**Kick-off: powered assistive knee brace**

University teaching labs want a powered knee brace that helps one leg straighten on stairs, so that students can study assistance on a real wearer. The wearer bends the knee; the brace only helps to straighten it. We expect to sell 20 a year.

- **Help:** working assist force 267 N (60 lbf), giving at least 20 N m at the knee from straight to 90° of bend.
- **Movement:** bend from straight to at least 110°. Straighten at 120°/s under full help, and follow an unloaded knee at 180°/s.
- **Wearer:** right leg, knee 100 mm wide at the joint, thigh 128 mm wide 200 mm above it, calf 110 mm wide 165 mm below it.
- **Size:** at most 540 mm long with the leg straight, and nothing more than 150 mm outward from the leg's middle.
- **Mass on the leg:** at most 3.2 kg.
- **Power:** the labs' own 11.1 V, 2,200 mAh packs (78 x 34 x 27 mm), changed without tools; 165 W rated draw; 500 assisted steps per pack.
- **Safety:** the wearer can cut the power by hand under load. With the power off, the knee must still bend with no more than 8 N m.
- **Teaching:** it measures its own assist force and the knee angle.
- **Environment:** indoor stairs, sweat, knocks against handrails; no rain.
- **Upkeep:** the labs have a filament printer, a pillar drill and hand tools, and want to replace broken covers and worn parts themselves.
- **Cost:** aim for €700 in materials and bought parts per brace, with no tooling to write off.

We are a small general engineering workshop with machining, sheet work, welding, printing and bench assembly. Our usual suppliers offer moulding, casting, forging, extrusion, resin and powder printing, laser cutting, gear cutting, plating, textiles and circuit boards.

**Design reasoning**

**Where the force should run**

The brief gives me a force and a torque, so it gives me a lever: 20 N m / 267 N = 75 mm at 90° of bend. Whatever pulls or pushes must still pass 75 mm from the knee's centre there.

A motor at the hinge is the obvious layout. It would load one upright with the full 20 N m, or need two motors. I also want a hinge with two pivots, because a knee's centre moves as it bends, and then the motor would ride on a moving link. A screw strut ahead of the knee loads both sides equally, but between the points I have in mind the distance grows from 52 mm on a straight leg to about 239 mm at 110°. No single screw closes that far.

A cord does. A winch on the thigh pulls it over a pulley on an arch ahead of the knee, down to an eye on the shin. The cord only pulls, which is all the brief asks. Its lever is about 99 mm on a straight leg, 115 mm at 20°, 84 mm at 90° and 53 mm at 125°. At 267 N that gives 26, 31, 22 and 14 N m.

I could hang the winch on a belt and take the gearmotor's 1.1 kg off the leg with a sheathed cable. With a friction coefficient of 0.1, a 90° bend in the sheath raises 267 N to 312 N at the winch. That costs torque I don't have, so the winch stays on the thigh.

**A winch that lets go**

With the power off the knee must bend, so a self-locking worm is out. I buy a complete 12 V worm gearmotor with a four-start worm, 14.5:1, which the leg can turn backwards. Buying it whole also serves the cost aim: at 20 a year I don't want to cut gears. It gives 4.4 N m at 15 A, which at 11.1 V is about the 165 W allowed.

The drum's floor is 30 mm across and the cord is 2 mm thick, so the cord runs at 16 mm radius: 267 N x 0.016 m = 4.3 N m, just inside the rating. Unloaded, the spool turns at 1,500°/s, or 420 mm/s of cord. Over the longest lever that is 209°/s at the knee. A 13 mm radius would give 170°/s and miss the target. Under full pull I expect 300 mm/s, or 149°/s.

The driver limits the current to 18.75 A, so the pull peaks at 5.6 / 0.016 = 350 N. The braided polyethylene cord holds 3.5 kN. It lies in a helical groove, and a cage stands 0.4 mm over it, so a slack turn can't climb across its neighbour. The cage also carries the spool's outer bearing.

The motor's can lies along the thigh toward the knee. Turned toward the hip, it would make the brace about 552 mm long instead of 480.

**Carrying the pull round a leg**

The cord leaves the drum 60 mm above the saddle under the winch, so the mount sees 267 x 0.060 = 16 N m. The housing is solid sintered nylon, because a filament print could part between layers at the foot of its wall. Four M4 screws pass through housing, saddle and thigh cuff. Aluminium sleeves take their preload past the plastic. The saddle is PETG, since PLA would creep under those bolts.

The frames are curved bands that run from hinge to hinge, in front of the thigh and behind the calf. Laid-up carbon would be stiffer but needs moulds, which the cost aim rules out. Sintered PA12 needs neither tools nor supports, and the caps, cage and housing nest in the same build. Round the cuff the thigh band is a closed box with 2.4 mm faces, which resists the winch's twist; holes let the powder out.

The arches are 35 x 4 mm aluminium flat bar, bent the easy way and drilled. The thigh arch leans 40° toward the knee, which keeps the pulley's load within about 13° of the arch's own axis. That load is 238 N at 40° of bend and about 360 N at full bend. The printed fork is therefore mostly squeezed, layer on layer. The acetal pulley turns on a 698 bearing.

**The knee**

Each side has two pivots 27 mm apart between aluminium plates. Toothed arms mesh, so each pivot takes half of the bend; without teeth the link would float. Flat shoulders on the arms stop the knee at straight and at 125°. The pivot screws' heads leave 114.3 mm between the hinges, or 7 mm a side for a 100 mm knee. The arch bolts sit some 55 mm above the joint, where the thigh is about 108 mm wide by straight taper. Raised heads under foam rings would leave 105 mm there and press on it, so the heads are sunk flush into 4 mm clamp plates, which leave 110 mm.

The arms are 3 mm hardened 420 stainless, laser-cut, with tangs bonded and dowelled into the frames. On a straight leg the cord passes about 130 mm from the thigh tangs' roots: 35 N m, half on each side. The tang there is 13 x 3 mm, so 17,400 / 84.5 = 206 MPa nominal. At the 350 N limit that is 270 MPa. The 1.5 mm root fillet may double it to 540 MPa, which hardened 420 stands, as it yields above 1,000 MPa.

One plate serves all four places, one cap nine and one strap loop thirteen. Loops and pivots are stainless, since blackened steel may rust in sweat.

**Measuring, wiring, stopping**

A 50 kg load cell (490 N, above the 350 N limit) sits between the shin box and the eye. On a straight leg the cord pulls up to 235 N sideways, which would spoil the reading. Two 0.4 mm spring leaves take that side pull in their own planes and bend along the cell's axis, so nothing slides. Inertial sensors on thigh and shin give the knee angle, and a magnetic encoder reads the drum.

Pack, controller and stop switch share one PETG case on the outer flank. The switch faces the hip, where a hand reaches it, and opens the motor's supply after a 20 A fuse. One thumb screw frees the pack. A thin harness runs down the outer upright, loops round the hinge and plugs in at both ends.

**Building and mending it**

I bond the arms, fit caps and loops, build the guide on its arch and the load cell in its box, and bolt both arches on. Then the arms are meshed and the pivots screwed. Saddle, housing, gearmotor, spool, cage and cover follow, then the case, and last the straps. Covers, fork, hood and case can be reprinted in a lab. The pivots are stainless shouldered sleeves, each clamped between its plates by an M4 screw and a lock nut, so a lab can change a worn one with a key and a spanner. The bronze bush round it wears first; it is pressed into the arm, and a lab can press the old one out and a new one in with a vice. Rivets would save the 2.2 mm that each head takes beside the knee, but they would have to be drilled out, and the labs would wait for us.

**Against the brief**

- Force and torque: not shown yet. There is only 3% to spare at the drum (4.3 of 4.4 N m) for friction at the pulley and bearings, so the force is to be tested. If it falls short, the cord must run at 15 mm radius, which takes 4.0 N m and still gives 196°/s free. By the sum it is 22 N m at the worst angle up to 90°. Beyond that the help fades to 14 N m.
- Range: met, 0 to 125°.
- Speed: 149°/s loaded and 209°/s free by calculation; to be tested. This is for stairs and easy walking, not running.
- Fit: met at the joint, 114.3 mm for a 100 mm knee. The cuffs' padding is curved to 129 and 110 mm. The 110 mm between the clamp plates clears the lower thigh, about 108 mm wide at the bolts and 109 mm at the plates' upper edge by straight taper, but only just. So do the shin frame's tongues, 110 mm apart on a calf of about 108 mm; both to be tested.
- Size: met, about 480 mm long and 129 mm outward, at the thumb screw.
- Mass: I estimate 2.5 kg, and a full tally may come nearer 2.85, which leaves 0.35 kg for the hinge guards, bumper and take-up; to be weighed.
- Pack: met for size, voltage, draw and tool-free change. A lift from 10° to 70° winds 116 mm in 0.39 s, or 64 J at 165 W. The pack's 24 Wh covers about 1,000 with run-up; to be tested.
- Stop: met, within reach and rated 20 A, where the driver allows 18.75 A.
- Bending with the power off: I estimate 45 N in the cord, or 5 N m; to be tested. The brace then gives no support, and nothing takes up the slack. A sprung take-up on the spool must draw in that slack, up to about 208 mm from 125° to straight, within the 3 N m still free, so that it can't hook a handrail. That allows 3 / 0.115 = 26 N in the cord, too little to turn the gearmotor against its 45 N, so the spool must also sit on a one-way clutch that lets it wind in alone; room for both has to be found. Since the help may also stop in mid-step, I allow the brace on stairs only with the wearer on an overhead fall-arrest line, at the labs' cost; they have yet to agree to that, and until then I don't release it.
- Measurement: met in kind for the angle. The cell feels only the pull along its axis, about 128 of 267 N on a straight leg, so the controller's program must work out the full pull from the knee angle; accuracy to be tested.
- Environment: neither knocks nor sweat are provided for yet; to be tested. The battery case has 1.6 mm walls, and its thumb screw meets a handrail first, so a printed bumper beside it, still within the 150 mm, must take the knocks. The pivots are stainless, but the hinges are unsealed, and the zinc-plated arch bolts facing the leg must become stainless.
- Upkeep: partly met. The labs can reprint covers, fork and hood and change worn pivots; the pulley, the pivots' sleeves and bushes and the sintered parts come from us. Whether that will do is still to be asked of the labs.
- Cost: not costed; materials and bought parts have to be priced and summed against the €700 before release. The bought gearmotor, shared pieces and absence of tooling serve it.

Some weak spots stay. The gear teeth are open at the plates' rim, where clothing or a fold of skin could be caught. A printed guard on each hinge must cover them; its clearance to the swinging arms has to be worked out. The cuff gives, so I expect the winch to move some 7 mm toward the knee under full pull, leaving under 2 mm between motor and front thigh strap. At the 350 N limit that grows to 7 x 350 / 267 = 9 mm and they may touch, so the cuff must be stiffened or the strap moved clear. The spring leaves could approach their strength at the 350 N limit if the printed box is out of true, so a tolerance for its leaf seats has to be worked out. I want all three checked on a dummy leg first.

Not yet in the model that follows:
- Holding up its release: hinge guards, cord take-up, more room between motor and strap, stainless arch bolts, a bumper beside the thumb screw.

design.py (build123d, millimetres) builds the pieces and their assembly, and ends with product, the parts list, where each made piece names the folder of its shop programs. Its other words: bodies: what moves as one, the first standing still; joins: how the copies of a body hold; joints: a tree, each at 0 in the pose drawn; holds_by: the pair that keeps a setting, or hand, or load; stops: copies that meet at the end of a range; couples: gears, screws, belts and cables; cables: drawn only; order: each copy with the way it comes from, and how far; show: about six seconds of the product at work; stands: false if it is held, hung or bolted down; mounted: what a wall, door or bench holds; yearly: how many are made in a year; spec: the ratings, loads, sizes and flows of such a product; drives: what moves each axis; tools: tool points with their payload; unit: two parts of one bought reducer or screw. Part 1 of 3:

FILE: design.py
"""Powered assistive knee brace: a worm-geared winch on the thigh pulls a cord over a pulley ahead of the knee and straightens the leg.

The thigh lies along +x with the hip to the right, the front of the leg is +z, and every axis but the motor's runs along y.
"Near" is the -y side of the leg, "far" the +y side.
"""
import math
from functools import cache

from build123d import *


KNEE_HEIGHT = 187.5  # upper pivot above the floor
KNEE_BEND = 40
KNEE_FULL_BEND = 125
LINK_SET = 6  # lean of the hinge plates on a straight leg

# Knee hinges
PIVOT_PITCH = 27
HINGE_Y = 63
PLATE_R = 19.5
PLATE_T = 1.5
ARM_T = 3
ARM_R = 18.5
SHIM_T = 0.5
SHIM_D = 20
PIN_D = 8
PIN_PLAY = 0.09  # pressing the bush in takes back 0.04
BUSH_D = 10
BUSH_PRESS = 0.04
END_FLOAT = 0.3
PIN_BODY = ARM_T + 2 * SHIM_T + END_FLOAT
SPIGOT_D = 5.5
PIN_BORE = 4.3  # for an M4 screw
GEAR_TEETH = 13  # on a whole wheel
GEAR_PRESSURE = 25
GEAR_TIP_R = 15.3
GEAR_ROOT_R = 11.3
GEAR_BACKLASH = 0.3
FRAME_END = 22
# Rear and front edges of an arm's neck, tang and tip; where the tang's taper starts, stops and where it ends; the dowel through it
THIGH_ARM = dict(way=1, teeth=5, neck=(-13, 9), tang=(-9, 4), tip=(-8, -1), reach=(54, 62, 78), dowel=(50, -3))
SHIN_ARM = dict(way=-1, teeth=4, neck=(-4.5, 17), tang=(0, 14), tip=(1, 13), reach=(44, 52, 58), dowel=(-40, 7))
TANG_ROOT_R = 1.5  # where a tang leaves its arm's neck, inside the frame's end
DOWEL = (4, 8)
GLUE_GAP = 0.2
LEAD_IN = 0.3
M3_CLEAR, M4_CLEAR, M5_CLEAR = 3.4, 4.5, 5.5
SUNK_HEAD = 2.24  # ISO 10642, times the thread

# Frames: front edge, rear edge and thickness of the band, from the near hinge round the cuff to the far hinge
THIGH_BAND = [
    ((22, -63, 14), (22, -63, -12), 8),
    ((37, -65, 15), (37, -65, -15), 12),
    ((54, -65.5, 17), (57, -65.5, -19), 13),
    ((73, -66.5, 23), (82, -66.5, -13), 15),
    ((91, -68.5, 38), (109, -69, 2), 15),
    ((111, -68, 57), (141, -72.5, 27), 15),
    ((136, -56, 70), (184, -63, 53), 14),
    ((160, -37, 83), (214, -43, 78.5), 15),
    ((167, -8, 87.5), (218, -9, 87.5), 12),
    ((171, 22, 85.5), (218, 22, 85.5), 14),
    ((184, 51, 70), (218, 51, 70), 15),
    ((186, 71, 43), (218, 71, 41), 15),
    ((179, 73.5, 15), (212, 73.5, 3), 13),
    ((160, 72, 1), (190, 70, -24), 12),
    ((128, 70, -1), (148, 69, -41), 14),
    ((93, 67, 4), (104, 67, -41), 14),
    ((60, 65.5, 6), (64, 65.5, -34), 13),
    ((40, 65, 7), (38, 65, -28), 12),
    ((22, 63, 9), (22, 63, -17), 8),
]
SHIN_BAND = [
    ((-22, -63, 19), (-22, -63, -5), 8),
    ((-42, -63, 24), (-39, -63, -6), 10.5),
    ((-64, -62.5, 22), (-62, -62.5, -8), 10),
    ((-86, -61, 21), (-85, -61, -9), 9),
    ((-108, -62, 19), (-106, -62, -11), 12),
    ((-131, -62, 10), (-124, -62, -19), 13),
    ((-157, -62, -4), (-141, -62, -29), 11),
    ((-177, -59, -29), (-149, -59, -42), 8),
    ((-183, -43.5, -55.5), (-150, -43.5, -58.5), 6.5),
    ((-185, -16, -70), (-151, -16, -71), 6),
    ((-186, 16, -70), (-152, 16, -71), 6),
    ((-187, 43.5, -54.5), (-153, 43.5, -57.5), 6.5),
    ((-187, 59, -26), (-153, 59, -40), 8),
    ((-166, 62, 3), (-146, 62, -27), 11),
    ((-135, 62, 18), (-126, 62, -15), 13),
    ((-108, 62, 27), (-106, 62, -7), 12),
    ((-86, 63, 30), (-84, 63, -7), 9),
    ((-63, 63, 31), (-62, 63, -6), 10),
    ((-41, 63, 29), (-39, 63, -5), 10.5),
    ((-22, 63, 20), (-22, 63, -4), 8),
]
BAND_EDGE_R = 2.5
CORE_ROWS = (4, 15)
CORE_WALL = (7, 2.4)  # at the edges and on the faces
CORE_R = 1.5
POWDER_HOLES = {4.5: (0, 1, 0), 5.5: (0, 1, 0), 8: (0, 0, 1), 11: (0, 1, 0), 13.5: (0, 1, 0), 14.5: (0, 1, 0)}  # row, and the way out
POWDER_HOLE_D = 6
# Foam liners of the two cuffs: middle, outside radius, angles of the ends, width
THIGH_LINER = dict(at=(198.5, -1.5, 13), radius=69.5, ends=(30, 122), width=34)
CALF_LINER = dict(at=(-167.5, -0.5, -9), radius=60, ends=(202, 328), width=30)
LINER_T = 5
ARCH_LINER = (33, 50)  # width, and how many degrees it follows each bend of the shin arch
SHIN_PAD = (23, 10)  # width and thickness of the foam between the front shin strap and the shin bone
EYELET_AT = (-93, 58, 22.5)
EYELET_D = 6.5
EYELET_BORE = 4.5
EYELET_RIM = (8.6, 1)
EYELET_L = 8
THIGH_GUIDES = [(33, 73, -10), (112, 78, -26)]  # open clips for the shin harness
SHIN_GUIDES = [(-97, 71, 5), (-32, 70.5, 7)]

# Straps, loops and caps
STRAP_W = 25
STRAP_T = 1.5
STRAP_TIP = 12  # straight end of a tab
STRAP_TIP_R = 11
STRAP_GAP = 0.2  # hook-and-loop pile between a tab and its band
FOLD_R = 1.5 * STRAP_T
LOOP_T = 1.5
LOOP_W = 2.2
LOOP_BAR = 3
LOOP_HALF = 19.5
LOOP_FOOT = 13.3
LOOP_REACH = 26
LOOP_SIDE_R = 50
LOOP_CORNER_R = 0.8
LOOP_OFFSET = 1.4
LOOP_LIFT = 1.2
LOOP_BOW_R = 4.1  # the loop is closed, and bows round the cap's stem
CAP_D = 22
CAP_T = 5
CAP_STEM_D = 7
CAP_SPIGOT = (19, 2)  # passes the strap's pull into the frame
CAP_GROOVE = (2.5, 3.9)  # depth over the loops' legs and over their bows
CAP_SCREW_SEAT = 6  # the caps are screwed on from the leg's side

# Arches
ARCH_W = 35
ARCH_T = 4
ARCH_SLIP = 0.5
THIGH_ARCH_Y = 72
THIGH_ARCH_R = 38
THIGH_ARCH_RISE = 111
THIGH_ARCH_FOOT = 8
FOOT_LEDGE = (-19, 13)  # under each foot, across the bar
THIGH_ARCH_LEAN = 40
THIGH_BOLT = (52, 25)
THIGH_BOLT_PITCH = 39
THIGH_CLAMP_LEAN = 7
THIGH_CLAMP = (20, 55)
THIGH_CLAMP_Y = 59
SHIN_ARCH_X = -127
SHIN_ARCH_Y = 63
SHIN_ARCH_R = 34
SHIN_ARCH_TOP = 71
SHIN_ARCH_END = -48
SHIN_BOLTS_Z = (31, -37)
TONGUE_Y = 55
TONGUE = (30, 88)
CLAMP_T = 4  # takes the arch bolts' sunk heads

# Guide
GUIDE_RISE = 29
FORK_W = 29
FORK_Y = 17
FORK_GAP = 6
FORK_BASE = 6
FORK_CHAMFER = 3
FORK_LEDGE = 6  # the chamfers end so far below the axle
FORK_SCREW_Y = 11.5
HOOD_R = 18
HOOD_WALL = 2.4
HOOD_Y = 19.5
HOOD_EAR_R = 9
HOOD_EAR_Y = 18.5
HOOD_EAR_BLEND = 5
HOOD_SKIRT = 3
HOOD_SLOT = 15
HOOD_SLOT_FROM = 18  # degrees from the crown, inside: the cord leaves the pulley at 12 or more, and clears the hood by 1 mm
HOOD_MOUTH = 36  # degrees from the crown, outside
HOOD_LIP = 1
HOOD_RIM = (21, 0.8)  # width and depth of the step round each slot
HOOD_KEY = (4, 1.5)  # keeps the hood from turning
PULLEY_R = 15
PULLEY_W = 9
PULLEY_LIP_D = 16
PULLEY_GROOVE_R = 12.5
GUIDE_BEARING = (8, 19, 6, 11.5)  # 698: bore, outside, width, inner ring
PULLEY_GROOVE_W = 4
PULLEY_PRESS = 0.08
SPACER_D = 11
CORD_D = 2

# Saddle
SADDLE_TOP = 98
SADDLE_FAR_Y = 88
SADDLE_SECTION = [(-86, -5), (-86, 38), (-83, 62), (-67, 83), (-52, 94), (-43, SADDLE_TOP), (28, SADDLE_TOP), (50, 88), (72, 66), (85, 40), (SADDLE_FAR_Y, 20), (SADDLE_FAR_Y, -45)]
SADDLE_BLEND = 12
SADDLE_T = 3.5
SADDLE_FRONT = 165
SADDLE_REAR = 220
SADDLE_NEAR_EDGE = [(176, 110), (146, 94, 40), (119, 80, 60), (93, 55, 25), (93, -5, 9), (140, 38, 45), (SADDLE_REAR, 38, 13)]
SADDLE_FAR_EDGE = [(172, 110), (172, 38, 30), (157, 6, 25), (114, -2, 4), (116, -15, 4), (160, -17, 30), (182, -40, 15), (SADDLE_REAR, -40, 13)]
SADDLE_RIM = [(160, 100), (130, 10), (134, -3), (161, 1, 30), (178, 37, 36), (178, 100)]  # thickens the far flank's front edge, from the step to the horn
SADDLE_RIM_T = 3
SADDLE_RIM_Y = 47  # where it starts, clear of the cuff
TIE_SLOT_W = 3.4
TIE_SLOTS = [  # centres of the two ends
    ((100, -84, 54), (112, -79, 66)), ((123, -71, 78), (137, -61, 87)), ((148, -56, 91), (162, -41, 98)), ((158, -84, 54), (171, -79, 68)), ((185, -70, 78), (195, -58, 90)),
    ((184, 68, 65), (188, 60, 73)), ((183, 79, 43), (185, 73, 56)), ((169, 85, 9), (179, 84, 24)), ((145, 85, -6), (162, 85, 5)),
]
STRAP_SLOT = (27, 7)
STRAP_SLOT_RIM = (3, 2.5)  # width and depth of its bevel
STRAP_SLOTS_AT = [((197, -85, 48), 173), ((197, SADDLE_FAR_Y, -30), 0)]  # middle, and the way the flank faces
# Bolts through the winch's base, the saddle and the cuff, on both sides of the motor's wall: x and y about the spool's axis, and the drop with the cuff's curve
SADDLE_BOLTS = [(-13, 6, 0), (13, 6, 0), (-7, 29.5, 4), (13, 29.5, 4)]
SADDLE_NUT_SEAT = 90
SADDLE_BOSS_D = 14
LARGE_WASHER = (4.3, 12, 1)  # ISO 7093 M4
NEAR_HORN = (102, -78, 15)  # the saddle's near horn is screwed to its upright, so that it braces the cuff
NEAR_HORN_SEAT = -68
FAR_HORN = (122, -8)  # the far horn only rests on a pad, so that the upright can flex without bending it

# Winch, about the spool's axis
SPOOL_AT = (191, 0, 142)
COVER_BACK = 23
COVER_CREASE = -8
COVER_NOSE = -43
COVER_FOOT = -38
COVER_BACK_SHAPE = (35.5, 26, 3, 22.5)  # half width, top, kink, half width at the foot
COVER_NOSE_SHAPE = (16.5, 7.5, -9, 16.5)
COVER_T = 2.4
COVER_R = 5.5
COVER_NOSE_R = 4
CORD_SLOT_W = 10
CORD_SLOT_END = (-11, -31)
CORD_SLOT_BEVEL = 1.2
COVER_SCREW_X = 12
COVER_LUG = (-1, -47.5)
LUG_D = 9
BASE_T = SPOOL_AT[2] + COVER_FOOT - SADDLE_TOP
WALL_FACE = 13
WIRE_SLOT = (8.5, -24, 3.5)  # end, height and width of the slot for the encoder's lead in the cover's hip side
PLINTH_TOP = -30
HEEL_X = (-19, 23)  # the base runs on behind the wall, under the gear case's bosses
HEEL_Y = 35.5
HEEL_RIB = (3.8, -6)  # thickness and top of the rib at each end of the heel
SADDLE_SLEEVE = (4.3, 6.5, SPOOL_AT[2] + PLINTH_TOP - SADDLE_NUT_SEAT - 0.2)  # takes a bolt's preload past the three plastic pieces
SLIP = 0.3

# Spool, along its axis from the middle of the cover's slot toward the encoder
DRUM_R = 15  # floor of the groove
DRUM_ENDS = (-6.5, 14.5)
GROOVE_LEAD = 3  # left-handed
GROOVE_FLOOR = 1.5
GROOVE_DEPTH = 1.7
GROOVE_ANGLE = 30
HUB_D = 21
HUB_END = 20
HUB_CHAMFER = 0.5
SHAFT_D = 10
SHAFT_FLAT = 4
SHAFT_END = -1
SPOOL_BORE = 23
SET_SCREW_Y = 15.7
KNOT_AT = (10.3, 11.4)  # radius and distance
KNOT_D = 5
KNOT_POCKET = (6, 6.5)
KNOT_HOLE = 2.3
WRAPS = 4  # 2.7 at full bend and 4.8 on a straight leg, where the groove takes 5.4
SPOOL_BEARING = (8, 16, 5, 10.6)  # 688
BEARING_FLOAT = 1
JOURNAL_PLAY = 0.02
JOURNAL_L = 6.7
MAGNET = (6, 2.5)

# Spool cage: it stands 0.4 mm over the cord, so that no turn can leave its groove, and carries the outer bearing and the encoder
CAGE_R = (17.4, 19.9)
CAGE_NOSE_R = 13.8
CAGE_SPIGOT = 2
CAGE_SPAN = 53
CAGE_EAR = (9, 5)
CAGE_LIP = (13.5, 1)
CAGE_SLOT = (-2, 13.5, 5)  # its ends ahead of the axis, above it and along it
BEDDING = 0.1
ENCODER_SIDE = 23
ENCODER_HOLES = [(-8, -8), (8, 8)]
ENCODER_CHIP = (4, 5, 1.6)
ENCODER_GAP = 1

# Gearmotor, about the spool's axis
WORM_Y = 53
WORM_Z = -35.5
# The worm's lead angle is 17 degrees, so the leg can turn it backwards
WORM_MODULE = 1
WORM_STARTS = 4
WHEEL_TEETH = 58
WORM_R = 7.5
WORM_X = (-10, 7)
CASE_R = 33.5
CASE_HALF = 17
CASE_WALL = 3
CAN_R = 30.5
CAN_X = (-130.5, -46)
CAN_WALL = 2
CAN_FLANGE = (22.5, 8)
NECK_Z = (-47, -10)
NECK_END = 9
NECK_STEP = (-37, 3)  # above this height the neck is a web, set back on each side
WORM_NOSE = (20, 18)
MOUNT_PCD = 50.8
PILOT = (22, 2.5)  # the spigot that centres the case in the wall
ARMATURE_R = 21
ARMATURE_X = (-116, -76)
ARMATURE_SHAFT = 8
MOTOR_TAGS = [(CAN_X[1] + 4, WORM_Y + 26, WORM_Z + s * 2.5) for s in (-1, 1)]

# Sensor shelf
SHELF_X = (213.5, 249)
SHELF_Y = (-19, -3)
SHELF_Z = (92, 104)
SHELF_SCREW = (216.8, -13)
SHELF_SCREW_SEAT = 102
IMU_SIZE = (20.5, 15.6)
IMU_HOLES = [(-7.6, -5.3), (7.6, -5.3)]
IMU_AT = (235.5, -5.5, 98.8)
HEADER_PITCH = 2.54
HEADER_PINS = 8
HEADER_Y = 6.4

# Battery case, with the controller's bay at its front end, on the saddle's far flank
BATTERY = (34, 27, 78)
BATTERY_CASE_X = (197, 235)
BATTERY_CASE_Z = (-20, 90)
BATTERY_WALL = 1.6
BATTERY_LID_T = 2
LID_LAND = 0.6
BATTERY_FLOOR_T = 2.6
BATTERY_SCREWS = [(204, 14), (213, 55)]  # countersunk, and covered by the pad
BATTERY_PAD = (33, 77, 3)
BATTERY_SQUEEZE = 1
THUMB_SCREW_AT = (213.5, 84.5)
SWITCH_HOLE = 23
SWITCH_AT = (104, 75)
SWITCH_NOTCH = (208, 222)
PLUG_CORNER = (205.8, 64)  # the case leaves this corner open, so that finger and thumb reach both broad faces of the pack's plug
LEAD_NOTCH = (5.6, 7.5)  # open to the lid: the pack lifts out with its leads
BAY_X = (177, 231)
BAY_Z = (BATTERY_CASE_Z[1] - BATTERY_WALL, 144.4)
BAY_ROOM = 9.5  # over the board
VENT = (14, 2)
VENTS = [(3, y) for y in (-6, -2, 2, 6)]

# Controller board, about its middle
BOARD_T = 1.6
BOARD_LIFT = 3
BOARD_HALF = (25, 26)
BOARD_CORNER = 1.5
BOARD_HOLES = [(-21, 22), (21, -22)]
BOARD_RESTS = [(-22, -23), (22, 23)]
SWITCH_PADS = [(-10, -22.5), (-16, -22.5)]
SWITCH_PAD_HOLE = 2.15
MODE_BUTTON = (-20, -12.5)
LAMPS = [(22, 23.5), (22, 20.5)]
# Mating face, the way it looks, and how far behind it the tails stand. The two power sockets are of opposite gender, so their plugs can't be swapped.
POWER_SOCKETS = {"battery": (4, -26.1, -90, 13.1), "motor": (20, 0, 0, 8.8)}
SIGNAL_SOCKETS = {"thigh": (-12, 26.2, 90), "encoder": (0, 26.2, 90), "shin": (12, 26.2, 90)}  # all three are wired alike
POWER_PLUG = dict(size=(10.2, 5.2), nose=5.3)  # XT30
POWER_GRIP = {"battery": 14, "motor": 13}
SIGNAL_PLUG = dict(size=(9.3, 3.4), nose=3)  # PicoBlade, 6 ways
SIGNAL_SOCKET_L = 5.5
SIGNAL_GRIP = 5
POWER_PITCH = 5
POWER_PIN_D = 1.7

# Shin box, about the crown of its arch
BOX_X = (-31.5, 62.5)
BOX_HALF = 22
BOX_H = 43
BOX_WALL = 2
BOX_ROOM = (-25.5, 37.5)
BOX_RELIEF = (43.5, 15)  # the strap passes under the box's nose
BOX_SCOOP = (38.5, 45, 40)  # start, radius and slope of the hollow that keeps the box's edge off the shin bone
BOX_SCREWS = [(x, y) for x in (-11, 11) for y in (-15.5, 15.5)]
FLOOR_T = 3
FLOOR_POST = 2.5
FLOOR_HALF = 20.6
CELL_Z = 26
CELL_SIZE = (30, 12, 25)
ANCHOR_SLEEVE = (10.3, 13, BOX_ROOM[0] - BOX_X[0] - 0.2)  # lets the bolt squeeze the printed wall by 0.2 and no more
ANCHOR_FLANGE = (20, 1.5)
COUPLING_FLATS = 16  # keyed between two ribs of the box
COUPLING_L = 21
COUPLING_THREAD = 12  # depth of the M10 thread
COUPLING_PILOT = 14.5  # depth of its tapping hole, from which the M6 thread runs on
STUD_L = 12
CELL_X = BOX_ROOM[0] + COUPLING_L + CELL_SIZE[0] / 2
CELL_END = CELL_X + CELL_SIZE[0] / 2
# Two spring leaves carry the eye's socket. They take the cord's side pull and bend along the cell's axis, so nothing slides
LEAF = (39.4, 16.4, 0.4)
LEAF_X = (32, 56)
LEAF_BOLTS = [(y, z) for y in (-17, 17) for z in (-4.8, 4.8)]
LEAF_FREE = 14  # half of the span that bends
SOCKET_D = 12
SOCKET_SPIGOT = 10
SOCKET_MOUTH = 59
SOCKET_THREADS = (7.5, 14)  # for the cell's stud and for the eye bolt
TOMMY_HOLE = (3, 35.5)
EYE_X = 71
EYE_R = 8.8
EYE_WIRE = 4.6
EYE_SHANK = (6, 12)
EYE_COLLAR = (12, 3.5)
EYE_OPENING = 16
AMPLIFIER_SIZE = (34, 21)
AMPLIFIER_HOLES = [(-13, -6), (-13, 6)]
AMPLIFIER_X = -6
SHIN_IMU_X = 25.5
HARNESS_D = 3
TIE_W, TIE_T = 2.5, 1  # a cable tie grips the harness near each end
TIE_HEAD = (3.6, 4.7, 5)
SADDLE_TIE_AT = (181, SADDLE_FAR_Y, 6)
FLOOR_TIE_AT = (27, 36, SADDLE_T)
FLOOR_TAB = 11

LOW = (Align.CENTER, Align.CENTER, Align.MIN)
HIGH = (Align.CENTER, Align.CENTER, Align.MAX)
SIDES = (-1, 1)
FLIP = Rot(180, 0, 0)

THIGH = Pos(0, 0, KNEE_HEIGHT)


def link_at(bend):
    return THIGH * Rot(0, -LINK_SET - bend / 2, 0)


def shin_at(bend):
    return link_at(bend) * Pos(-PIVOT_PITCH, 0, 0) * Rot(0, LINK_SET - bend / 2, 0)


LINK, SHIN = link_at(KNEE_BEND), shin_at(KNEE_BEND)
WINCH = THIGH * Pos(SPOOL_AT)
ARCH_IN_THIGH = Pos(THIGH_BOLT[0], 0, THIGH_BOLT[1]) * Rot(0, -THIGH_ARCH_LEAN, 0)
CLAMP_IN_THIGH = Pos(THIGH_BOLT[0], 0, THIGH_BOLT[1]) * Rot(0, -THIGH_CLAMP_LEAN, 0)
GUIDE = THIGH * ARCH_IN_THIGH * Pos(0, 0, THIGH_ARCH_RISE + GUIDE_RISE)
BOX = SHIN * Pos(SHIN_ARCH_X, 0, SHIN_ARCH_TOP)

# Strap stations: each is a cross-section of the leg, with its x along the straps' bars
STATIONS = {
    "upper thigh": Pos(185, 0, 0) * Rot(0, 0, -3.5) * Rot(0, 9, 0),
    "lower thigh": Pos(67.5, 0, 0),
    "upper shin": Pos(-64, 0, 0) * Rot(0, -4, 0),
    "lower shin": Pos(-166, 0, -40) * Rot(0, -18, 0),
}
# Near and far cap of each station: y, z and the way it faces
CAPS = {
    "upper thigh": [(-56, 77, 137), (78.5, -9, 0)],
    "lower thigh": [(-74, 4, 180), (74, -13, 0)],
    "upper shin": [(-68, 6.5, 180), (68.5, 14, 0)],
    "lower shin": [(-64, 0, 198), (64, 5, -15)],
}
# Station, front (1) or rear (-1), outward swing of the two loops, corners of the band, lengths of the two folded ends
STRAPS = {
    "upper thigh": ("upper thigh", -1, (0, 2), [(-82, 8), (-42, -53), (40, -62)], (66, 38)),
    "thigh front": ("lower thigh", 1, (22, 22), [(-75, 67), (4, 84), (80, 55)], (44, 38)),
    "thigh rear": ("lower thigh", -1, (13, 2), [(-60, -58), (-8, -73), (44, -62)], (44, 38)),
    "shin front": ("upper shin", 1, (0, 0), [(-54, 70), (-6, 86), (46, 66)], (45, 38)),
    "shin rear": ("upper shin", -1, (2, 3), [(-54, -47), (-8, -59), (48, -48)], (18, 42)),
    "lower shin": ("lower shin", 1, (0, 9), [(-56, 62), (0, 85), (54, 70)], (15, 90)),
}
TOP_CAP = Plane((151.5, -68, 60.5), x_dir=(0.97, 0.03, 0.23), z_dir=(-0.09, -0.87, 0.49)).location
TOP_LOOP_SWING = 20


def facing(at, way):
    """A place at a point, with its z along a way."""
    return Plane(at, z_dir=way).location


def side_plane(y):
    """The plane at y, sketched in x and z; it extrudes toward -y."""
    return Plane.XZ.offset(-y)


def across(x, y, z):
    """A place on a face of the leg's side, with its z pointing outward."""
    return Pos(x, y, z) * Rot(-math.copysign(90, y), 0, 0)


EYELET_SEAT = across(*EYELET_AT) * FLIP


def hole(places, d, depth, above=0.0):
    with Locations(*[place * Pos(0, 0, above) for place in places]):
        Cylinder(d / 2, depth + above, align=HIGH, mode=Mode.SUBTRACT)


def seat_hole(places, d, depth):
    """A hole with a lead-in, for an insert, a stem or a sleeve."""
    hole(places, d, depth)
    with Locations(*places):
        Cone(d / 2 - LEAD_IN, d / 2 + LEAD_IN, 2 * LEAD_IN, align=HIGH, mode=Mode.SUBTRACT)


def countersink(places, thread):
    r = SUNK_HEAD * thread / 2
    with Locations(*places):
        Cone(thread / 2, r, r - thread / 2, align=HIGH, mode=Mode.SUBTRACT)


def boss(places, d, depth):
    with Locations(*places):
        Cylinder(d / 2, depth, align=HIGH)


def block(x, y, z, mode=Mode.ADD):
    with Locations((sum(x) / 2, sum(y) / 2, sum(z) / 2)):
        Box(abs(x[1] - x[0]), abs(y[1] - y[0]), abs(z[1] - z[0]), mode=mode)


def blends(corners):
    """The arcs that round a line of (u, v, radius) corners: (start, centre, end, signed radius) for each inner corner."""
    arcs = []
    for before, (u, v, r), after in zip(corners, corners[1:], corners[2:]):
        at = Vector(u, v)
        into, out = (at - Vector(*before[:2])).normalized(), (Vector(*after[:2]) - at).normalized()
        turn = math.atan2(into.cross(out).Z, into.dot(out))
        start, end = at - into * r * abs(math.tan(turn / 2)), at + out * r * abs(math.tan(turn / 2))
        arcs.append((start, start + Vector(-into.Y, into.X) * math.copysign(r, turn), end, math.copysign(r, turn)))
    return arcs


def outline(corners):
    """A face through (u, v) or (u, v, radius) corners."""
    ring = [(*c, 0)[:3] for c in corners]
    arcs = blends([ring[-1], *ring, ring[0]])
    edges = []
    for (start, centre, end, r), following in zip(arcs, arcs[1:] + arcs[:1]):
        if r:
            edges.append(Edge.make_three_point_arc(start, centre + ((start + end) / 2 - centre).normalized() * abs(r), end))
        edges.append(Edge.make_line(end, following[0]))
    return Face(Wire(edges))


def walk(at, heading, steps):
    """Edges along steps of (length, curvature) from a point and heading (radians), and where they end."""
    edges = []
    for length, k in steps:
        def along(s):
            if not k:
                return at + Vector(math.cos(heading), math.sin(heading)) * s
            return at + Vector(math.sin(heading + k * s) - math.sin(heading), math.cos(heading) - math.cos(heading + k * s)) / k
        edges.append(Edge.make_three_point_arc(at, along(length / 2), along(length)) if k else Edge.make_line(at, along(length)))
        at, heading = along(length), heading + k * length
    return edges, at, heading


def strip(at, heading, steps, thickness):
    """The section of a strip whose middle follows the steps."""
    left = Vector(-math.sin(heading), math.cos(heading)) * thickness / 2
    (one, end, _), (other, other_end, _) = [walk(at + left * s, heading, [(n * (1 - k * s * thickness / 2), k / (1 - k * s * thickness / 2)) for n, k in steps]) for s in SIDES]
    return Face(Wire([*one, Edge.make_line(end, other_end), *other, Edge.make_line(at + left, at - left)]))


def band_sections(rows, inset=(0, 0), edge_r=BAND_EDGE_R):
    """Rounded sections through a frame's rows and halfway between them, set in from its edges and faces."""
    def between(a, b, c, d):
        return (b + c) * (9 / 16) - (a + d) * (1 / 16)

    rows = [(Vector(f), Vector(r), t) for f, r, t in rows]
    rows = [tuple(a * 2 - b for a, b in zip(*rows[:2])), *rows, tuple(a * 2 - b for a, b in zip(rows[-1], rows[-2]))]
    fine = [rows[1]]
    for four in zip(rows, rows[1:], rows[2:], rows[3:]):
        fine += [tuple(between(*values) for values in zip(*four)), four[2]]
    middles = [(f + r) / 2 for f, r, _ in fine]
    sections = []
    for i, (front, rear, t) in enumerate(fine):
        wide = (front - rear).normalized()
        way = middles[min(i + 1, len(fine) - 1)] - middles[max(i - 1, 0)]
        if i in (0, len(fine) - 1):
            way = Vector(way.X, 0, way.Z)
        u, v = (front - rear).length / 2 - inset[0], t / 2 - inset[1]
        sections.append(Plane(middles[i], x_dir=wide, z_dir=way - wide * way.dot(wide)) * outline([(a * u, b * v, edge_r) for a, b in ((1, 1), (-1, 1), (-1, -1), (1, -1))]))
    return sections


# ---------------------------------------------------------------- straps, loops and caps

FOLD_AT = LOOP_REACH - LOOP_BAR + math.sqrt((FOLD_R - STRAP_T / 2) ** 2 - (LOOP_T / 2) ** 2)  # the middle of a strap's fold


def cap_seat(station, end):
    """A cap's seat within its station; end 0 is the near one."""
    y, z, way = CAPS[station][end]
    return Pos(0, y, z) * Rot(way - 90, 0, 0)


def loop_under(cap, way, swing):
    return cap * Rot(0, 0, 90 - 90 * way) * Pos(0, LOOP_OFFSET, LOOP_LIFT) * Rot(swing, 0, 0)


def strap_loop(name, end):
    """A strap's loop within its station."""
    station, front, swings, *_ = STRAPS[name]
    return loop_under(cap_seat(station, end), front * SIDES[end] * -1, swings[end])


def round_wheels(wheels):
    """Start, heading and steps of a band that runs round (centre, signed radius) wheels."""
    runs = []
    for (a, ra), (b, rb) in zip(wheels, wheels[1:]):
        gap = b - a
        runs.append((math.sqrt(gap.length**2 - (rb - ra) ** 2), math.atan2(gap.Y, gap.X) - math.asin((rb - ra) / gap.length)))
    steps = [(runs[0][0], 0)]
    for (_, r), (_, before), (length, after) in zip(wheels[1:], runs, runs[1:]):
        steps += [(abs(r) * ((math.copysign(1, r) * (after - before)) % math.tau), 1 / r), (length, 0)]
    heading = runs[0][1]
    return wheels[0][0] + Vector(math.sin(heading), -math.cos(heading)) * wheels[0][1], heading, steps


@cache
def strap_path(name):
    """Start, heading and steps of a strap's middle in its station's y and z: tab, fold, band, fold, tab."""
    _, front, _, corners, tails = STRAPS[name]
    bars = [(strap_loop(name, end) * Pos(0, FOLD_AT, 0)).position for end in (0, 1)]
    line = [Vector(bars[0].Y + FOLD_R, bars[0].Z), *map(Vector, corners), Vector(bars[1].Y - FOLD_R, bars[1].Z)]
    sides = [(b - a).length * (0.75 if i in (0, len(corners)) else 0.5) - 2 for i, (a, b) in enumerate(zip(line, line[1:]))]
    radii = [round(min(sides[i : i + 2]) / math.tan(math.radians((line[i + 1] - line[i]).get_angle(line[i + 2] - line[i + 1])) / 2)) for i in range(len(corners))]
    band = [(centre, r) for _, centre, _, r in blends([(p.X, p.Y, r) for p, r in zip(line, [0, *radii, 0])])]
    folds = [(Vector(bar.Y, bar.Z), front * FOLD_R) for bar in bars]
    over = [(centre, front * (abs(r) + STRAP_T + STRAP_GAP)) for centre, r in band]
    start, heading, steps = round_wheels([*over[::-1], folds[0], *band, folds[1], *over[::-1]])
    first, last = 2 * len(band) - 1, len(steps) - 2 * len(band)

    def tab(steps, length):
        kept, left = [], length - STRAP_TIP
        for n, k in steps:
            kept.append((min(n, left), k))
            if (left := left - n) < 3:
                break
        return [*kept, (STRAP_TIP, 0)] if kept[-1][1] else [*kept[:-1], (kept[-1][0] + STRAP_TIP, 0)]

    _, fold, way = walk(start, heading, steps[:first])
    near = tab([(n, -k) for n, k in steps[first - 1 :: -1]], tails[0])
    _, start, back = walk(fold, way + math.pi, near)
    return start, back + math.pi, [*[(n, -k) for n, k in near[::-1]], *steps[first : last + 1], *tab(steps[last + 1 :], tails[1])]


def strap_tip(name):
    """0 or 1: the end with the long, rounded tab, which grips the band's own pile. The short end is sewn down."""
    tails = STRAPS[name][4]
    return tails.index(max(tails))


def make_strap(name):
    start, heading, steps = strap_path(name)
    _, end, way = walk(start, heading, steps)
    tip, out = [(start, heading + math.pi), (end, way)][strap_tip(name)]
    ahead = Vector(0, math.cos(out), math.sin(out))
    w, r = STRAP_W / 2, STRAP_TIP_R
    with BuildPart() as strap:
        extrude(Plane.YZ * strip(start, heading, steps, STRAP_T), w, both=True)
        with BuildSketch(Plane((0, tip.X, tip.Y), x_dir=ahead, z_dir=ahead.cross(Vector(1, 0, 0)))):
            with Locations((1 - r / 2, 0)):
                Rectangle(r + 2, STRAP_W + 2)
            with Locations((-STRAP_W, 0)):
                RectangleRounded(2 * STRAP_W, STRAP_W, r, mode=Mode.SUBTRACT)
        extrude(amount=(STRAP_T + STRAP_GAP) / 2, both=True, mode=Mode.SUBTRACT)
    return strap.part


def make_upper_thigh_strap():
    return make_strap("upper thigh")


def make_front_thigh_strap():
    return make_strap("thigh front")


def make_rear_thigh_strap():
    return make_strap("thigh rear")


def make_front_shin_strap():
    return make_strap("shin front")


def make_rear_shin_strap():
    return make_strap("shin rear")


def make_lower_shin_strap():
    return make_strap("lower shin")


def loop_outline():
    foot, corner = (LOOP_FOOT, -LOOP_W / 2), (LOOP_HALF, LOOP_REACH)
    with BuildSketch() as shape:
        with BuildLine():
            Line((0, foot[1]), foot)
            RadiusArc(foot, corner, -LOOP_SIDE_R)
            Line(corner, (0, corner[1]))
            mirror(about=Plane.YZ)
        make_face()
    return shape.sketch


def loop_opening(play, bar):
    with BuildSketch() as opening:
        offset(loop_outline(), -LOOP_W - play, kind=Kind.INTERSECTION)
        with Locations((0, LOOP_REACH)):
            Rectangle(2 * LOOP_HALF, 2 * bar, mode=Mode.SUBTRACT)
    return opening.sketch


def make_strap_loop():
    with BuildPart() as loop:
        with BuildSketch() as ring:
            add(loop_outline())
            with BuildSketch(mode=Mode.SUBTRACT):
                add(loop_opening(0, LOOP_BAR))
                with Locations((0, -LOOP_OFFSET)):
                    Circle(LOOP_BOW_R + LOOP_W, mode=Mode.SUBTRACT)
            with Locations((0, -LOOP_OFFSET)):
                Circle(LOOP_BOW_R, mode=Mode.SUBTRACT)
            fillet(ring.vertices(), LOOP_CORNER_R)
        extrude(amount=LOOP_T)
    return loop.part


def make_cap():
    spigot, deep = CAP_SPIGOT
    half = LOOP_OFFSET + LOOP_W / 2 + SLIP
    with BuildPart() as cap:
        Cylinder(CAP_D / 2, CAP_T, align=LOW)
        fillet(cap.edges().group_by(Axis.Z)[-1], 1)
        Cylinder(spigot / 2, deep, align=HIGH)
        chamfer(cap.edges().group_by(Axis.Z)[0], 0.4)
        with BuildPart(mode=Mode.SUBTRACT):  # room for two loops to swivel
            block((-CAP_D, CAP_D), (-half, half), (-deep, CAP_GROOVE[0]))
            boss([Pos(0, 0, CAP_GROOVE[1])], 2 * (LOOP_BOW_R + LOOP_W + SLIP), CAP_GROOVE[1] + deep)
            hole([Pos(0, 0, CAP_T)], CAP_STEM_D, CAP_T + deep)
        seat_hole([Pos(0, 0, -deep) * FLIP], 4, 5.5)
    return cap.part


def liner_path(radius, ends, **_):
    """Start, heading and steps of a liner's middle."""
    r, (first, last) = radius - LINER_T / 2, ends
    return polar(r, first), math.radians(first + 90), [(r * math.radians(last - first), 1 / r)]


def arch_liner_path():
    """The middle of the foam under the shin arch's crown."""
    r, flat, angle = SHIN_ARCH_R - ARCH_T - LINER_T / 2, SHIN_ARCH_Y - SHIN_ARCH_R, ARCH_LINER[1]
    bend = (r * math.radians(angle), -1 / r)
    return Vector(-flat, SHIN_ARCH_TOP - SHIN_ARCH_R) + polar(r, 90 + angle), math.radians(angle), [bend, (2 * flat, 0), bend]


def shin_pad_path():
    """The middle of the foam that lines the front shin strap from its first bend into its last."""
    start, heading, steps = strap_path("shin front")
    bends, inward = [n for n, (_, k) in enumerate(steps) if k < 0], (STRAP_T + SHIN_PAD[1]) / 2
    _, at, heading = walk(start, heading, steps[: bends[0]])
    *whole, (last, curve) = [(n * (1 + k * inward), k / (1 + k * inward)) for n, k in steps[bends[0] : bends[-1] + 1]]
    return at + polar(inward, math.degrees(heading) - 90), heading, [*whole, (last / 3, curve)]


def make_liner(path, width, thickness=LINER_T):
    with BuildPart() as liner:
        extrude(Plane.YZ * strip(*path, thickness), width / 2, both=True)
    return liner.part


def make_thigh_liner():
    return make_liner(liner_path(**THIGH_LINER), THIGH_LINER["width"])


def make_calf_liner():
    return make_liner(liner_path(**CALF_LINER), CALF_LINER["width"])


def make_arch_liner():
    return make_liner(arch_liner_path(), ARCH_LINER[0])


def make_shin_pad():
    return make_liner(shin_pad_path(), *SHIN_PAD)


def cap_seats(limb):
    seats = [STATIONS[name] * cap_seat(name, end) for name in CAPS if limb in name for end in (0, 1)]
    return seats + [TOP_CAP] * (limb == "thigh")


# ---------------------------------------------------------------- frames and hinges


def seat_caps(seats):
    """Pads, spigot pockets and screw holes for the caps."""
    boss(seats, CAP_D, 5)
    hole(seats, CAP_D + 16, 0, above=8)
    seat_hole(seats, CAP_SPIGOT[0] + SLIP, CAP_SPIGOT[1] + 0.2)
    hole(seats, M3_CLEAR, 10)
    hole([cap_screw(seat) for seat in seats], 6.5, 0, above=14)


def cap_screw(seat):
    return seat * Pos(0, 0, -CAP_SCREW_SEAT) * FLIP


def tang_edges(way, tang, tip, reach, gap=0, **_):
    """Corners along the rear and the front edge of a tang, from the frame's end to the tip."""
    return [
        [(way * (FRAME_END - gap), wide + s * gap, TANG_ROOT_R), (way * reach[0], wide + s * gap), (way * reach[1], narrow + s * gap), (way * (reach[2] + 2 * gap), narrow + s * gap, 2)]
        for wide, narrow, s in zip(tang, tip, SIDES)
    ]


def dowel_seats(arm):
    """The last end of each tang's dowel: under the clamp plates on the thigh, toward the far side on the shin."""
    x, z = arm["dowel"]
    return [facing((x, s * HINGE_Y + out * DOWEL[1] / 2, z), (0, out, 0)) for s, out in zip(SIDES, (1, -arm["way"]))]


def cut_sockets(arm):
    """Pockets for the tangs of both hinge arms, with mouths flared for their root fillets, and holes for their dowels."""
    rear, front = [[(x, z + s * r), (x + arm["way"] * r, z), *rest] for ((x, z, r), *rest), s in zip(tang_edges(**arm, gap=GLUE_GAP), SIDES)]
    for s in SIDES:
        extrude(side_plane(s * HINGE_Y) * outline([*rear, *front[::-1]]), ARM_T / 2 + GLUE_GAP, both=True, mode=Mode.SUBTRACT)
    hole(dowel_seats(arm), DOWEL[0] + GLUE_GAP, DOWEL[1], above=3)


def add_harness_guides(points):
    for x, y, z in points:
        extrude(Plane.YZ.offset(x) * outline([(y - 7, z - 5), (y + 3.5, z - 4, 3), (y + 3.5, z + 4, 3), (y - 7, z + 5)]), 2.5, both=True)
        hole([facing((x + 8, y, z), (1, 0, 0))], HARNESS_D + 1, 16)
        block((x - 3, x + 3), (y, y + 4), [z + s * HARNESS_D * 0.4 for s in SIDES], Mode.SUBTRACT)


def tie_slots(seat):
    """A slot on each side of the harness, which runs along the seat's y."""
    with Locations(*[seat * Pos(s * (HARNESS_D + TIE_T + 1) / 2, 0, 1) for s in SIDES]):
        Box(TIE_T + 1, TIE_W + 1, SADDLE_T + 2, align=HIGH, mode=Mode.SUBTRACT)


def thigh_bolts(y):
    """Upper and lower arch bolt of one side, at y."""
    return [CLAMP_IN_THIGH * across(0, y, -drop) for drop in (0, THIGH_BOLT_PITCH)]


def shin_bolts(y):
    return [across(SHIN_ARCH_X, y, z) for z in SHIN_BOLTS_Z]


def thigh_clamp(s):
    """The clamp plate's seat, facing the leg."""
    return CLAMP_IN_THIGH * across(0, s * THIGH_CLAMP_Y, -THIGH_BOLT_PITCH / 2) * FLIP


def saddle_bolts(z):
    return [Pos(SPOOL_AT[0] + x, y, z - drop) for x, y, drop in SADDLE_BOLTS]


def battery_screws(y):
    return [across(x, y, z) for x, z in BATTERY_SCREWS]


NEAR_HORN_SCREW = across(NEAR_HORN[0], NEAR_HORN_SEAT, NEAR_HORN[2]) * FLIP
CASE_PAD = battery_screws(SADDLE_FAR_Y - SADDLE_T)[0]
FAR_PADS = [across(FAR_HORN[0], SADDLE_FAR_Y - SADDLE_T, FAR_HORN[1]), CASE_PAD]


def make_thigh_frame():
    arch_seat, seats, crown = THIGH_ARCH_Y - ARCH_T, cap_seats("thigh"), saddle_bolts(SADDLE_TOP - SADDLE_T)
    nut_seats, core = [seat * FLIP for seat in saddle_bolts(SADDLE_NUT_SEAT)], band_sections(THIGH_BAND, CORE_WALL, CORE_R)
    with BuildPart() as frame:
        loft(band_sections(THIGH_BAND))
        for s in SIDES:
            with BuildSketch(Plane(thigh_clamp(s))):  # lug between the arch's foot and the clamp plate
                with Locations((0, s * 3.5)):
                    SlotOverall(THIGH_BOLT_PITCH + 8, 15, rotation=90)
            extrude(amount=THIGH_CLAMP_Y - arch_seat)
            toe, heel = [(ARCH_IN_THIGH * Pos(x, 0, -THIGH_ARCH_FOOT)).position for x in FOOT_LEDGE]
            ledge = outline([(toe.X, toe.Z), (heel.X, heel.Z), (heel.X, 2), (toe.X, 2)])  # the foot stands on it, so the arch can't turn on its bolt
            extrude(side_plane(s * (THIGH_ARCH_Y - 1)) * ledge, THIGH_ARCH_Y - THIGH_CLAMP_Y - 3, dir=(0, -s, 0))
            with Locations(thigh_clamp(s)):
                Box(THIGH_CLAMP[0] + 1, THIGH_CLAMP[1] + 1, 5, align=LOW, mode=Mode.SUBTRACT)
            with Locations(ARCH_IN_THIGH * Pos(0, s * (arch_seat + 5), -THIGH_ARCH_FOOT)):
                Box(ARCH_W + ARCH_SLIP, 10, 50, align=LOW, mode=Mode.SUBTRACT)
        near, far = thigh_bolts(-THIGH_ARCH_Y), thigh_bolts(THIGH_ARCH_Y)
        boss(near[1:], 11, THIGH_ARCH_Y - THIGH_CLAMP_Y - 1)
        hole(near[1:], 13, 0, above=5)
        hole([*near, far[0]], M5_CLEAR, 16)
        seat_caps(seats)
        seat_hole([thigh_bolts(THIGH_CLAMP_Y)[1] * FLIP], 6, 9)
        boss(crown, SADDLE_BOSS_D + 1, 5)
        hole(crown, SADDLE_BOSS_D + 1, 0, above=5)
        hole(nut_seats, SADDLE_SLEEVE[1] + SLIP, 6)
        hole(nut_seats, LARGE_WASHER[1] + 0.6, 0, above=14)
        boss([*FAR_PADS, across(*NEAR_HORN)], 11, 9)
        seat_hole([CASE_PAD], 5, 8)
        hole([NEAR_HORN_SCREW], M4_CLEAR, 12)
        hole([NEAR_HORN_SCREW], 8.2, 0, above=10)
        add_harness_guides(THIGH_GUIDES)
        cut_sockets(THIGH_ARM)
        with BuildPart(mode=Mode.SUBTRACT):  # the box's hollow, which leaves the band solid round caps and screws
            loft(core[2 * CORE_ROWS[0] : 2 * CORE_ROWS[1] + 1])
            hole([seat * Pos(0, 0, -CAP_SPIGOT[1] - CORE_WALL[1]) for seat in seats], CAP_D + 20, 0, above=10)
            hole([*seats, *FAR_PADS, across(*NEAR_HORN)], 12, 20)
            hole(crown, LARGE_WASHER[1] + 6, 20)
        hole([facing(core[round(2 * row)].center(), out) for row, out in POWDER_HOLES.items()], POWDER_HOLE_D, 0, above=10)
    return frame.part


def make_shin_frame():
    arch_seat = SHIN_ARCH_Y - ARCH_T
    with BuildPart() as frame:
        loft(band_sections(SHIN_BAND))
        for s in SIDES:
            with BuildSketch(Plane(across(SHIN_ARCH_X, s * arch_seat, sum(SHIN_BOLTS_Z) / 2) * FLIP)):  # bevelled tongue under the arch's leg
                RectangleRounded(*TONGUE, 8)
            extrude(amount=arch_seat - TONGUE_Y, taper=25)
            block([SHIN_ARCH_X + w * (ARCH_W + ARCH_SLIP) / 2 for w in SIDES], (s * arch_seat, s * (SHIN_ARCH_Y + ARCH_SLIP)), (SHIN_ARCH_END, SHIN_ARCH_TOP), Mode.SUBTRACT)
            hole(shin_bolts(s * SHIN_ARCH_Y), M5_CLEAR, 10)
            countersink([seat * FLIP for seat in shin_bolts(s * TONGUE_Y)], 5)  # the bolts' heads lie flush on the calf's side
        seat_caps(cap_seats("shin"))
        hole([EYELET_SEAT], EYELET_RIM[0] + 0.6, 0, above=3)
        hole([EYELET_SEAT], EYELET_D + SLIP, 14)
        add_harness_guides(SHIN_GUIDES)
        cut_sockets(SHIN_ARM)
    return frame.part


def polar(r, degrees):
    return Vector(r, 0).rotate(Axis.Z, degrees)

def gear_tooth():
    """An involute tooth along +x; each flank is one arc."""
    pitch_r, pressure = PIVOT_PITCH / 2, math.radians(GEAR_PRESSURE)
    base_r = pitch_r * math.cos(pressure)

    def flank(r, s):
        roll = math.acos(base_r / r)
        return polar(r, s * math.degrees(math.pi / (2 * GEAR_TEETH) - GEAR_BACKLASH / (4 * pitch_r) + math.tan(pressure) - pressure - math.tan(roll) + roll))

    feet = [flank(base_r, s) * ((GEAR_ROOT_R - 1) / base_r) for s in SIDES]
    flanks = [Edge.make_three_point_arc(*[flank(r, s) for r in (base_r, pitch_r, GEAR_TIP_R)]) for s in SIDES]
    lines = [(flank(GEAR_TIP_R, -1), flank(GEAR_TIP_R, 1)), feet, *[(foot, flank(base_r, s)) for foot, s in zip(feet, SIDES)]]
    return Face(Wire([*flanks, *[Edge.make_line(*line) for line in lines]]))


def make_hinge_arm(way, teeth, neck, dowel, **tang):
    """A toothed sector between two flat shoulders: the front ones meet on a straight leg, the rear ones at full bend."""
    straight = LINK_SET + 90 * (way + 1)
    middle, pitch = straight + way * KNEE_FULL_BEND / 4, 360 / GEAR_TEETH
    relief = 2 * pitch if teeth % 2 else 2.28 * pitch
    with BuildPart() as arm:
        with BuildSketch():
            Circle(ARM_R)
            for angle in (straight, straight + way * KNEE_FULL_BEND / 2):
                with Locations(Rot(0, 0, angle) * Pos(PIVOT_PITCH / 2, 0)):
                    Rectangle(ARM_R, 2 * ARM_R, align=(Align.MIN, Align.CENTER), mode=Mode.SUBTRACT)
            Polygon((0, 0), *[tuple(polar(2 * ARM_R, middle + k * relief))[:2] for k in (-1, 0, 1)], align=None, mode=Mode.SUBTRACT)
            Circle(GEAR_ROOT_R)
            with PolarLocations(0, teeth, middle - pitch * (teeth - 1) / 2, pitch * teeth):
                add(gear_tooth())
            root = [(way * 6, math.copysign(math.sqrt(ARM_R**2 - 36) - 1, s) if abs(z) > 8 else z * 2) for z, s in zip(neck, SIDES)]
            rear, front = [[root[i], (way * FRAME_END, neck[i]), *edge] for i, edge in enumerate(tang_edges(way, **tang))]
            add(outline([*rear, *front[::-1]][::way]))
            Circle(BUSH_D / 2, mode=Mode.SUBTRACT)
            with Locations(dowel):
                Circle((DOWEL[0] + GLUE_GAP) / 2, mode=Mode.SUBTRACT)
        extrude(amount=ARM_T)
    return arm.part


def make_thigh_gear_arm():
    return make_hinge_arm(**THIGH_ARM)


def make_shin_gear_arm():
    return make_hinge_arm(**SHIN_ARM)


def make_hinge_plate():
    with BuildPart() as plate:
        with BuildSketch():
            SlotCenterToCenter(PIVOT_PITCH, 2 * PLATE_R)
        extrude(amount=PLATE_T)
        hole([Pos(s * PIVOT_PITCH / 2, 0, PLATE_T) for s in SIDES], SPIGOT_D + 0.1, PLATE_T)
    return plate.part


def turned(profile):
    """A solid of revolution about z, from (radius, z) corners."""
    with BuildPart() as part:
        revolve(Plane.XZ * outline(profile), Axis.Z)
    return part.part


PIN_R = (PIN_D - PIN_PLAY) / 2
PIN_SHOULDER = [(PIN_R, PIN_BODY / 2 - LEAD_IN), (PIN_R - LEAD_IN, PIN_BODY / 2), (SPIGOT_D / 2, PIN_BODY / 2)]


def make_pivot_pin():
    """Shouldered sleeve: its spigots centre both plates, and a screw clamps them against its shoulders."""
    top = PIN_BODY / 2 + PLATE_T - LEAD_IN  # short of the plates' outer faces
    half = [*PIN_SHOULDER, (SPIGOT_D / 2, top), (PIN_BORE / 2, top)]
    return turned([*half, *[(r, -z) for r, z in half[::-1]]])


def sleeve(bore, outside, length):
    with BuildPart() as part:
        Cylinder(outside / 2, length, align=LOW)
        Cylinder(bore / 2, length, align=LOW, mode=Mode.SUBTRACT)
    return part.part


def bush(bore, outside, length):
    """A turned sleeve with a lead-in at each end."""
    r, c = outside / 2, LEAD_IN
    return turned([(bore / 2, 0), (r - c, 0), (r, c), (r, length - c), (r - c, length), (bore / 2 + c, length), (bore / 2, length - c)])


PIVOT_BUSH = (PIN_D, BUSH_D + BUSH_PRESS, ARM_T)


def make_pivot_bush():
    return bush(*PIVOT_BUSH)


def make_shim():
    return sleeve(PIN_D + 0.2, SHIM_D, SHIM_T)


def make_eyelet():
    (rim, high), r, bore = EYELET_RIM, EYELET_D / 2, EYELET_BORE / 2
    return turned([(bore, -EYELET_L), (r - LEAD_IN, -EYELET_L), (r, LEAD_IN - EYELET_L), (r, 0), (rim / 2, 0), (rim / 2, high - LEAD_IN), (rim / 2 - LEAD_IN, high), (bore, high)])


# ---------------------------------------------------------------- arches and guide


def arch_steps(half, radius, leg):
    """The middle of an arch from foot to foot; half and radius are outside sizes."""
    r = radius - ARCH_T / 2
    return [(leg, 0), (r * math.pi / 2, -1 / r), (2 * (half - radius), 0), (r * math.pi / 2, -1 / r), (leg, 0)]


THIGH_ARCH = dict(half=THIGH_ARCH_Y, radius=THIGH_ARCH_R, foot=-THIGH_ARCH_FOOT, top=THIGH_ARCH_RISE, bolts=[0], screws=[(0, s * FORK_SCREW_Y) for s in SIDES])
SHIN_ARCH = dict(half=SHIN_ARCH_Y, radius=SHIN_ARCH_R, foot=SHIN_ARCH_END, top=SHIN_ARCH_TOP, bolts=SHIN_BOLTS_Z, screws=BOX_SCREWS)


def make_arch(half, radius, foot, top, bolts, screws):
    with BuildPart() as arch:
        extrude(Plane.YZ * strip(Vector(ARCH_T / 2 - half, foot), math.pi / 2, arch_steps(half, radius, top - radius - foot), ARCH_T), ARCH_W / 2, both=True)
        hole([across(0, s * half, z) for s in SIDES for z in bolts], M5_CLEAR, ARCH_T + 1)
        hole([Pos(x, y, top) for x, y in screws], M4_CLEAR, ARCH_T + 1)
    return arch.part


def make_thigh_arch():
    return make_arch(**THIGH_ARCH)


def make_shin_arch():
    return make_arch(**SHIN_ARCH)


def make_thigh_clamp_plate():
    with BuildPart() as plate:
        with BuildSketch():
            RectangleRounded(*THIGH_CLAMP, 1.5)
            with GridLocations(1, THIGH_BOLT_PITCH, 1, 2):
                Circle(M5_CLEAR / 2, mode=Mode.SUBTRACT)
        extrude(amount=CLAMP_T)
        countersink([Pos(0, s * THIGH_BOLT_PITCH / 2, CLAMP_T) for s in SIDES], 5)
    return plate.part


FORK_INSERTS = [Pos(0, s * FORK_SCREW_Y, -GUIDE_RISE) * FLIP for s in SIDES]


def make_guide_fork():
    w = FORK_W / 2
    with BuildPart() as fork:
        with BuildSketch(Plane.XY.offset(-GUIDE_RISE)) as plan:
            Rectangle(FORK_W, 2 * FORK_Y)
            chamfer(plan.vertices(), FORK_CHAMFER)
        extrude(amount=GUIDE_RISE - FORK_LEDGE)
        block((-w, w), (-FORK_Y, FORK_Y), (-FORK_LEDGE, w))
        extrude(side_plane(0) * outline([(w, -GUIDE_RISE), (w, w, w - 0.5), (-w, w, w - 0.5), (-w, -GUIDE_RISE)]), FORK_Y, both=True, mode=Mode.INTERSECT)
        block([s * (HOOD_KEY[0] + SLIP) / 2 for s in SIDES], (-FORK_Y, FORK_Y), (w - HOOD_KEY[1] - SLIP, w), Mode.SUBTRACT)
        block((-w, w), (-FORK_GAP, FORK_GAP), (FORK_BASE - GUIDE_RISE, w), Mode.SUBTRACT)
        seat_hole([across(0, s * FORK_Y, 0) for s in SIDES], SPACER_D + SLIP, FORK_Y)
        seat_hole(FORK_INSERTS, 5, 8.5)
    return fork.part


def make_guide_hood():
    with BuildPart() as hood:
        with BuildSketch(side_plane(0)) as side:
            Circle(HOOD_R)
            with Locations((0, -HOOD_SKIRT)):
                Rectangle(2 * HOOD_R, HOOD_R, align=(Align.CENTER, Align.MAX), mode=Mode.SUBTRACT)
            Circle(HOOD_EAR_R - 0.5)
            fillet(side.vertices().filter_by(lambda corner: abs(corner.X) < HOOD_EAR_R and corner.Y < 0), HOOD_EAR_BLEND)
        extrude(amount=HOOD_Y, both=True)
        hole([across(0, FORK_Y + SLIP / 2, 0)], 2 * (HOOD_R - HOOD_WALL), 2 * FORK_Y + SLIP)
        hole([across(0, s * HOOD_EAR_Y, 0) for s in SIDES], 2 * HOOD_EAR_R, 0, above=HOOD_WALL)
        hole([across(0, HOOD_Y, 0)], SPACER_D + SLIP, 2 * HOOD_Y)
        inside = HOOD_R - HOOD_WALL
        lip = [polar(inside - 1, 90 - HOOD_SLOT_FROM), polar(inside, 90 - HOOD_SLOT_FROM), polar(HOOD_R - HOOD_LIP, 90 - HOOD_MOUTH), polar(2 * HOOD_R, 90 - HOOD_MOUTH)]
        right = [*[(p.X, p.Y) for p in lip], (lip[-1].X, -HOOD_R)]
        slots = side_plane(0) * outline([*right, *[(-x, z) for x, z in right[::-1]]])
        extrude(slots, HOOD_SLOT / 2, both=True, mode=Mode.SUBTRACT)
        with BuildPart(mode=Mode.SUBTRACT):
            extrude(slots, HOOD_RIM[0] / 2, both=True)
            hole([across(0, HOOD_Y, 0)], 2 * (HOOD_R - HOOD_RIM[1]), 2 * HOOD_Y)
        for s in SIDES:
            block([w * HOOD_KEY[0] / 2 for w in SIDES], (s * (FORK_GAP + 2), s * HOOD_EAR_Y), (FORK_W / 2 - HOOD_KEY[1], inside + 1))
    return hood.part


def make_pulley():
    w, g, seat, floor = PULLEY_W / 2, PULLEY_GROOVE_W / 2, (GUIDE_BEARING[1] - PULLEY_PRESS) / 2, -GUIDE_BEARING[2] / 2
    lip = PULLEY_LIP_D / 2
    with BuildPart() as pulley:
        revolve(Plane.XZ * outline([(lip, -w), (PULLEY_R, -w), (PULLEY_R, w), (seat + LEAD_IN, w), (seat, w - LEAD_IN), (seat, floor), (lip, floor)]), Axis.Z)
        with BuildSketch(Plane.XZ):
            with Locations((PULLEY_GROOVE_R, 0)):
                SlotOverall(4 * g, 2 * g, align=(Align.MIN, Align.CENTER))
        revolve(axis=Axis.Z, mode=Mode.SUBTRACT)
    return pulley.part


PULLEY_SPACER = (GUIDE_BEARING[0] + 0.2, SPACER_D, HOOD_EAR_Y - GUIDE_BEARING[2] / 2)  # takes the bolt's preload past the printed cheeks


def make_pulley_spacer():
    return bush(*PULLEY_SPACER)


# ---------------------------------------------------------------- saddle, shelf and battery case


def saddle_section(thickness=SADDLE_T):
    corners = [Vector(c) for c in SADDLE_SECTION]
    wheels = [(corners[0], 0), *[(centre, r) for _, centre, _, r in blends([(c.X, c.Y, SADDLE_BLEND) for c in corners])], (corners[-1], 0)]
    return Plane.YZ * strip(*round_wheels([(centre, r + thickness / 2) for centre, r in wheels]), thickness)
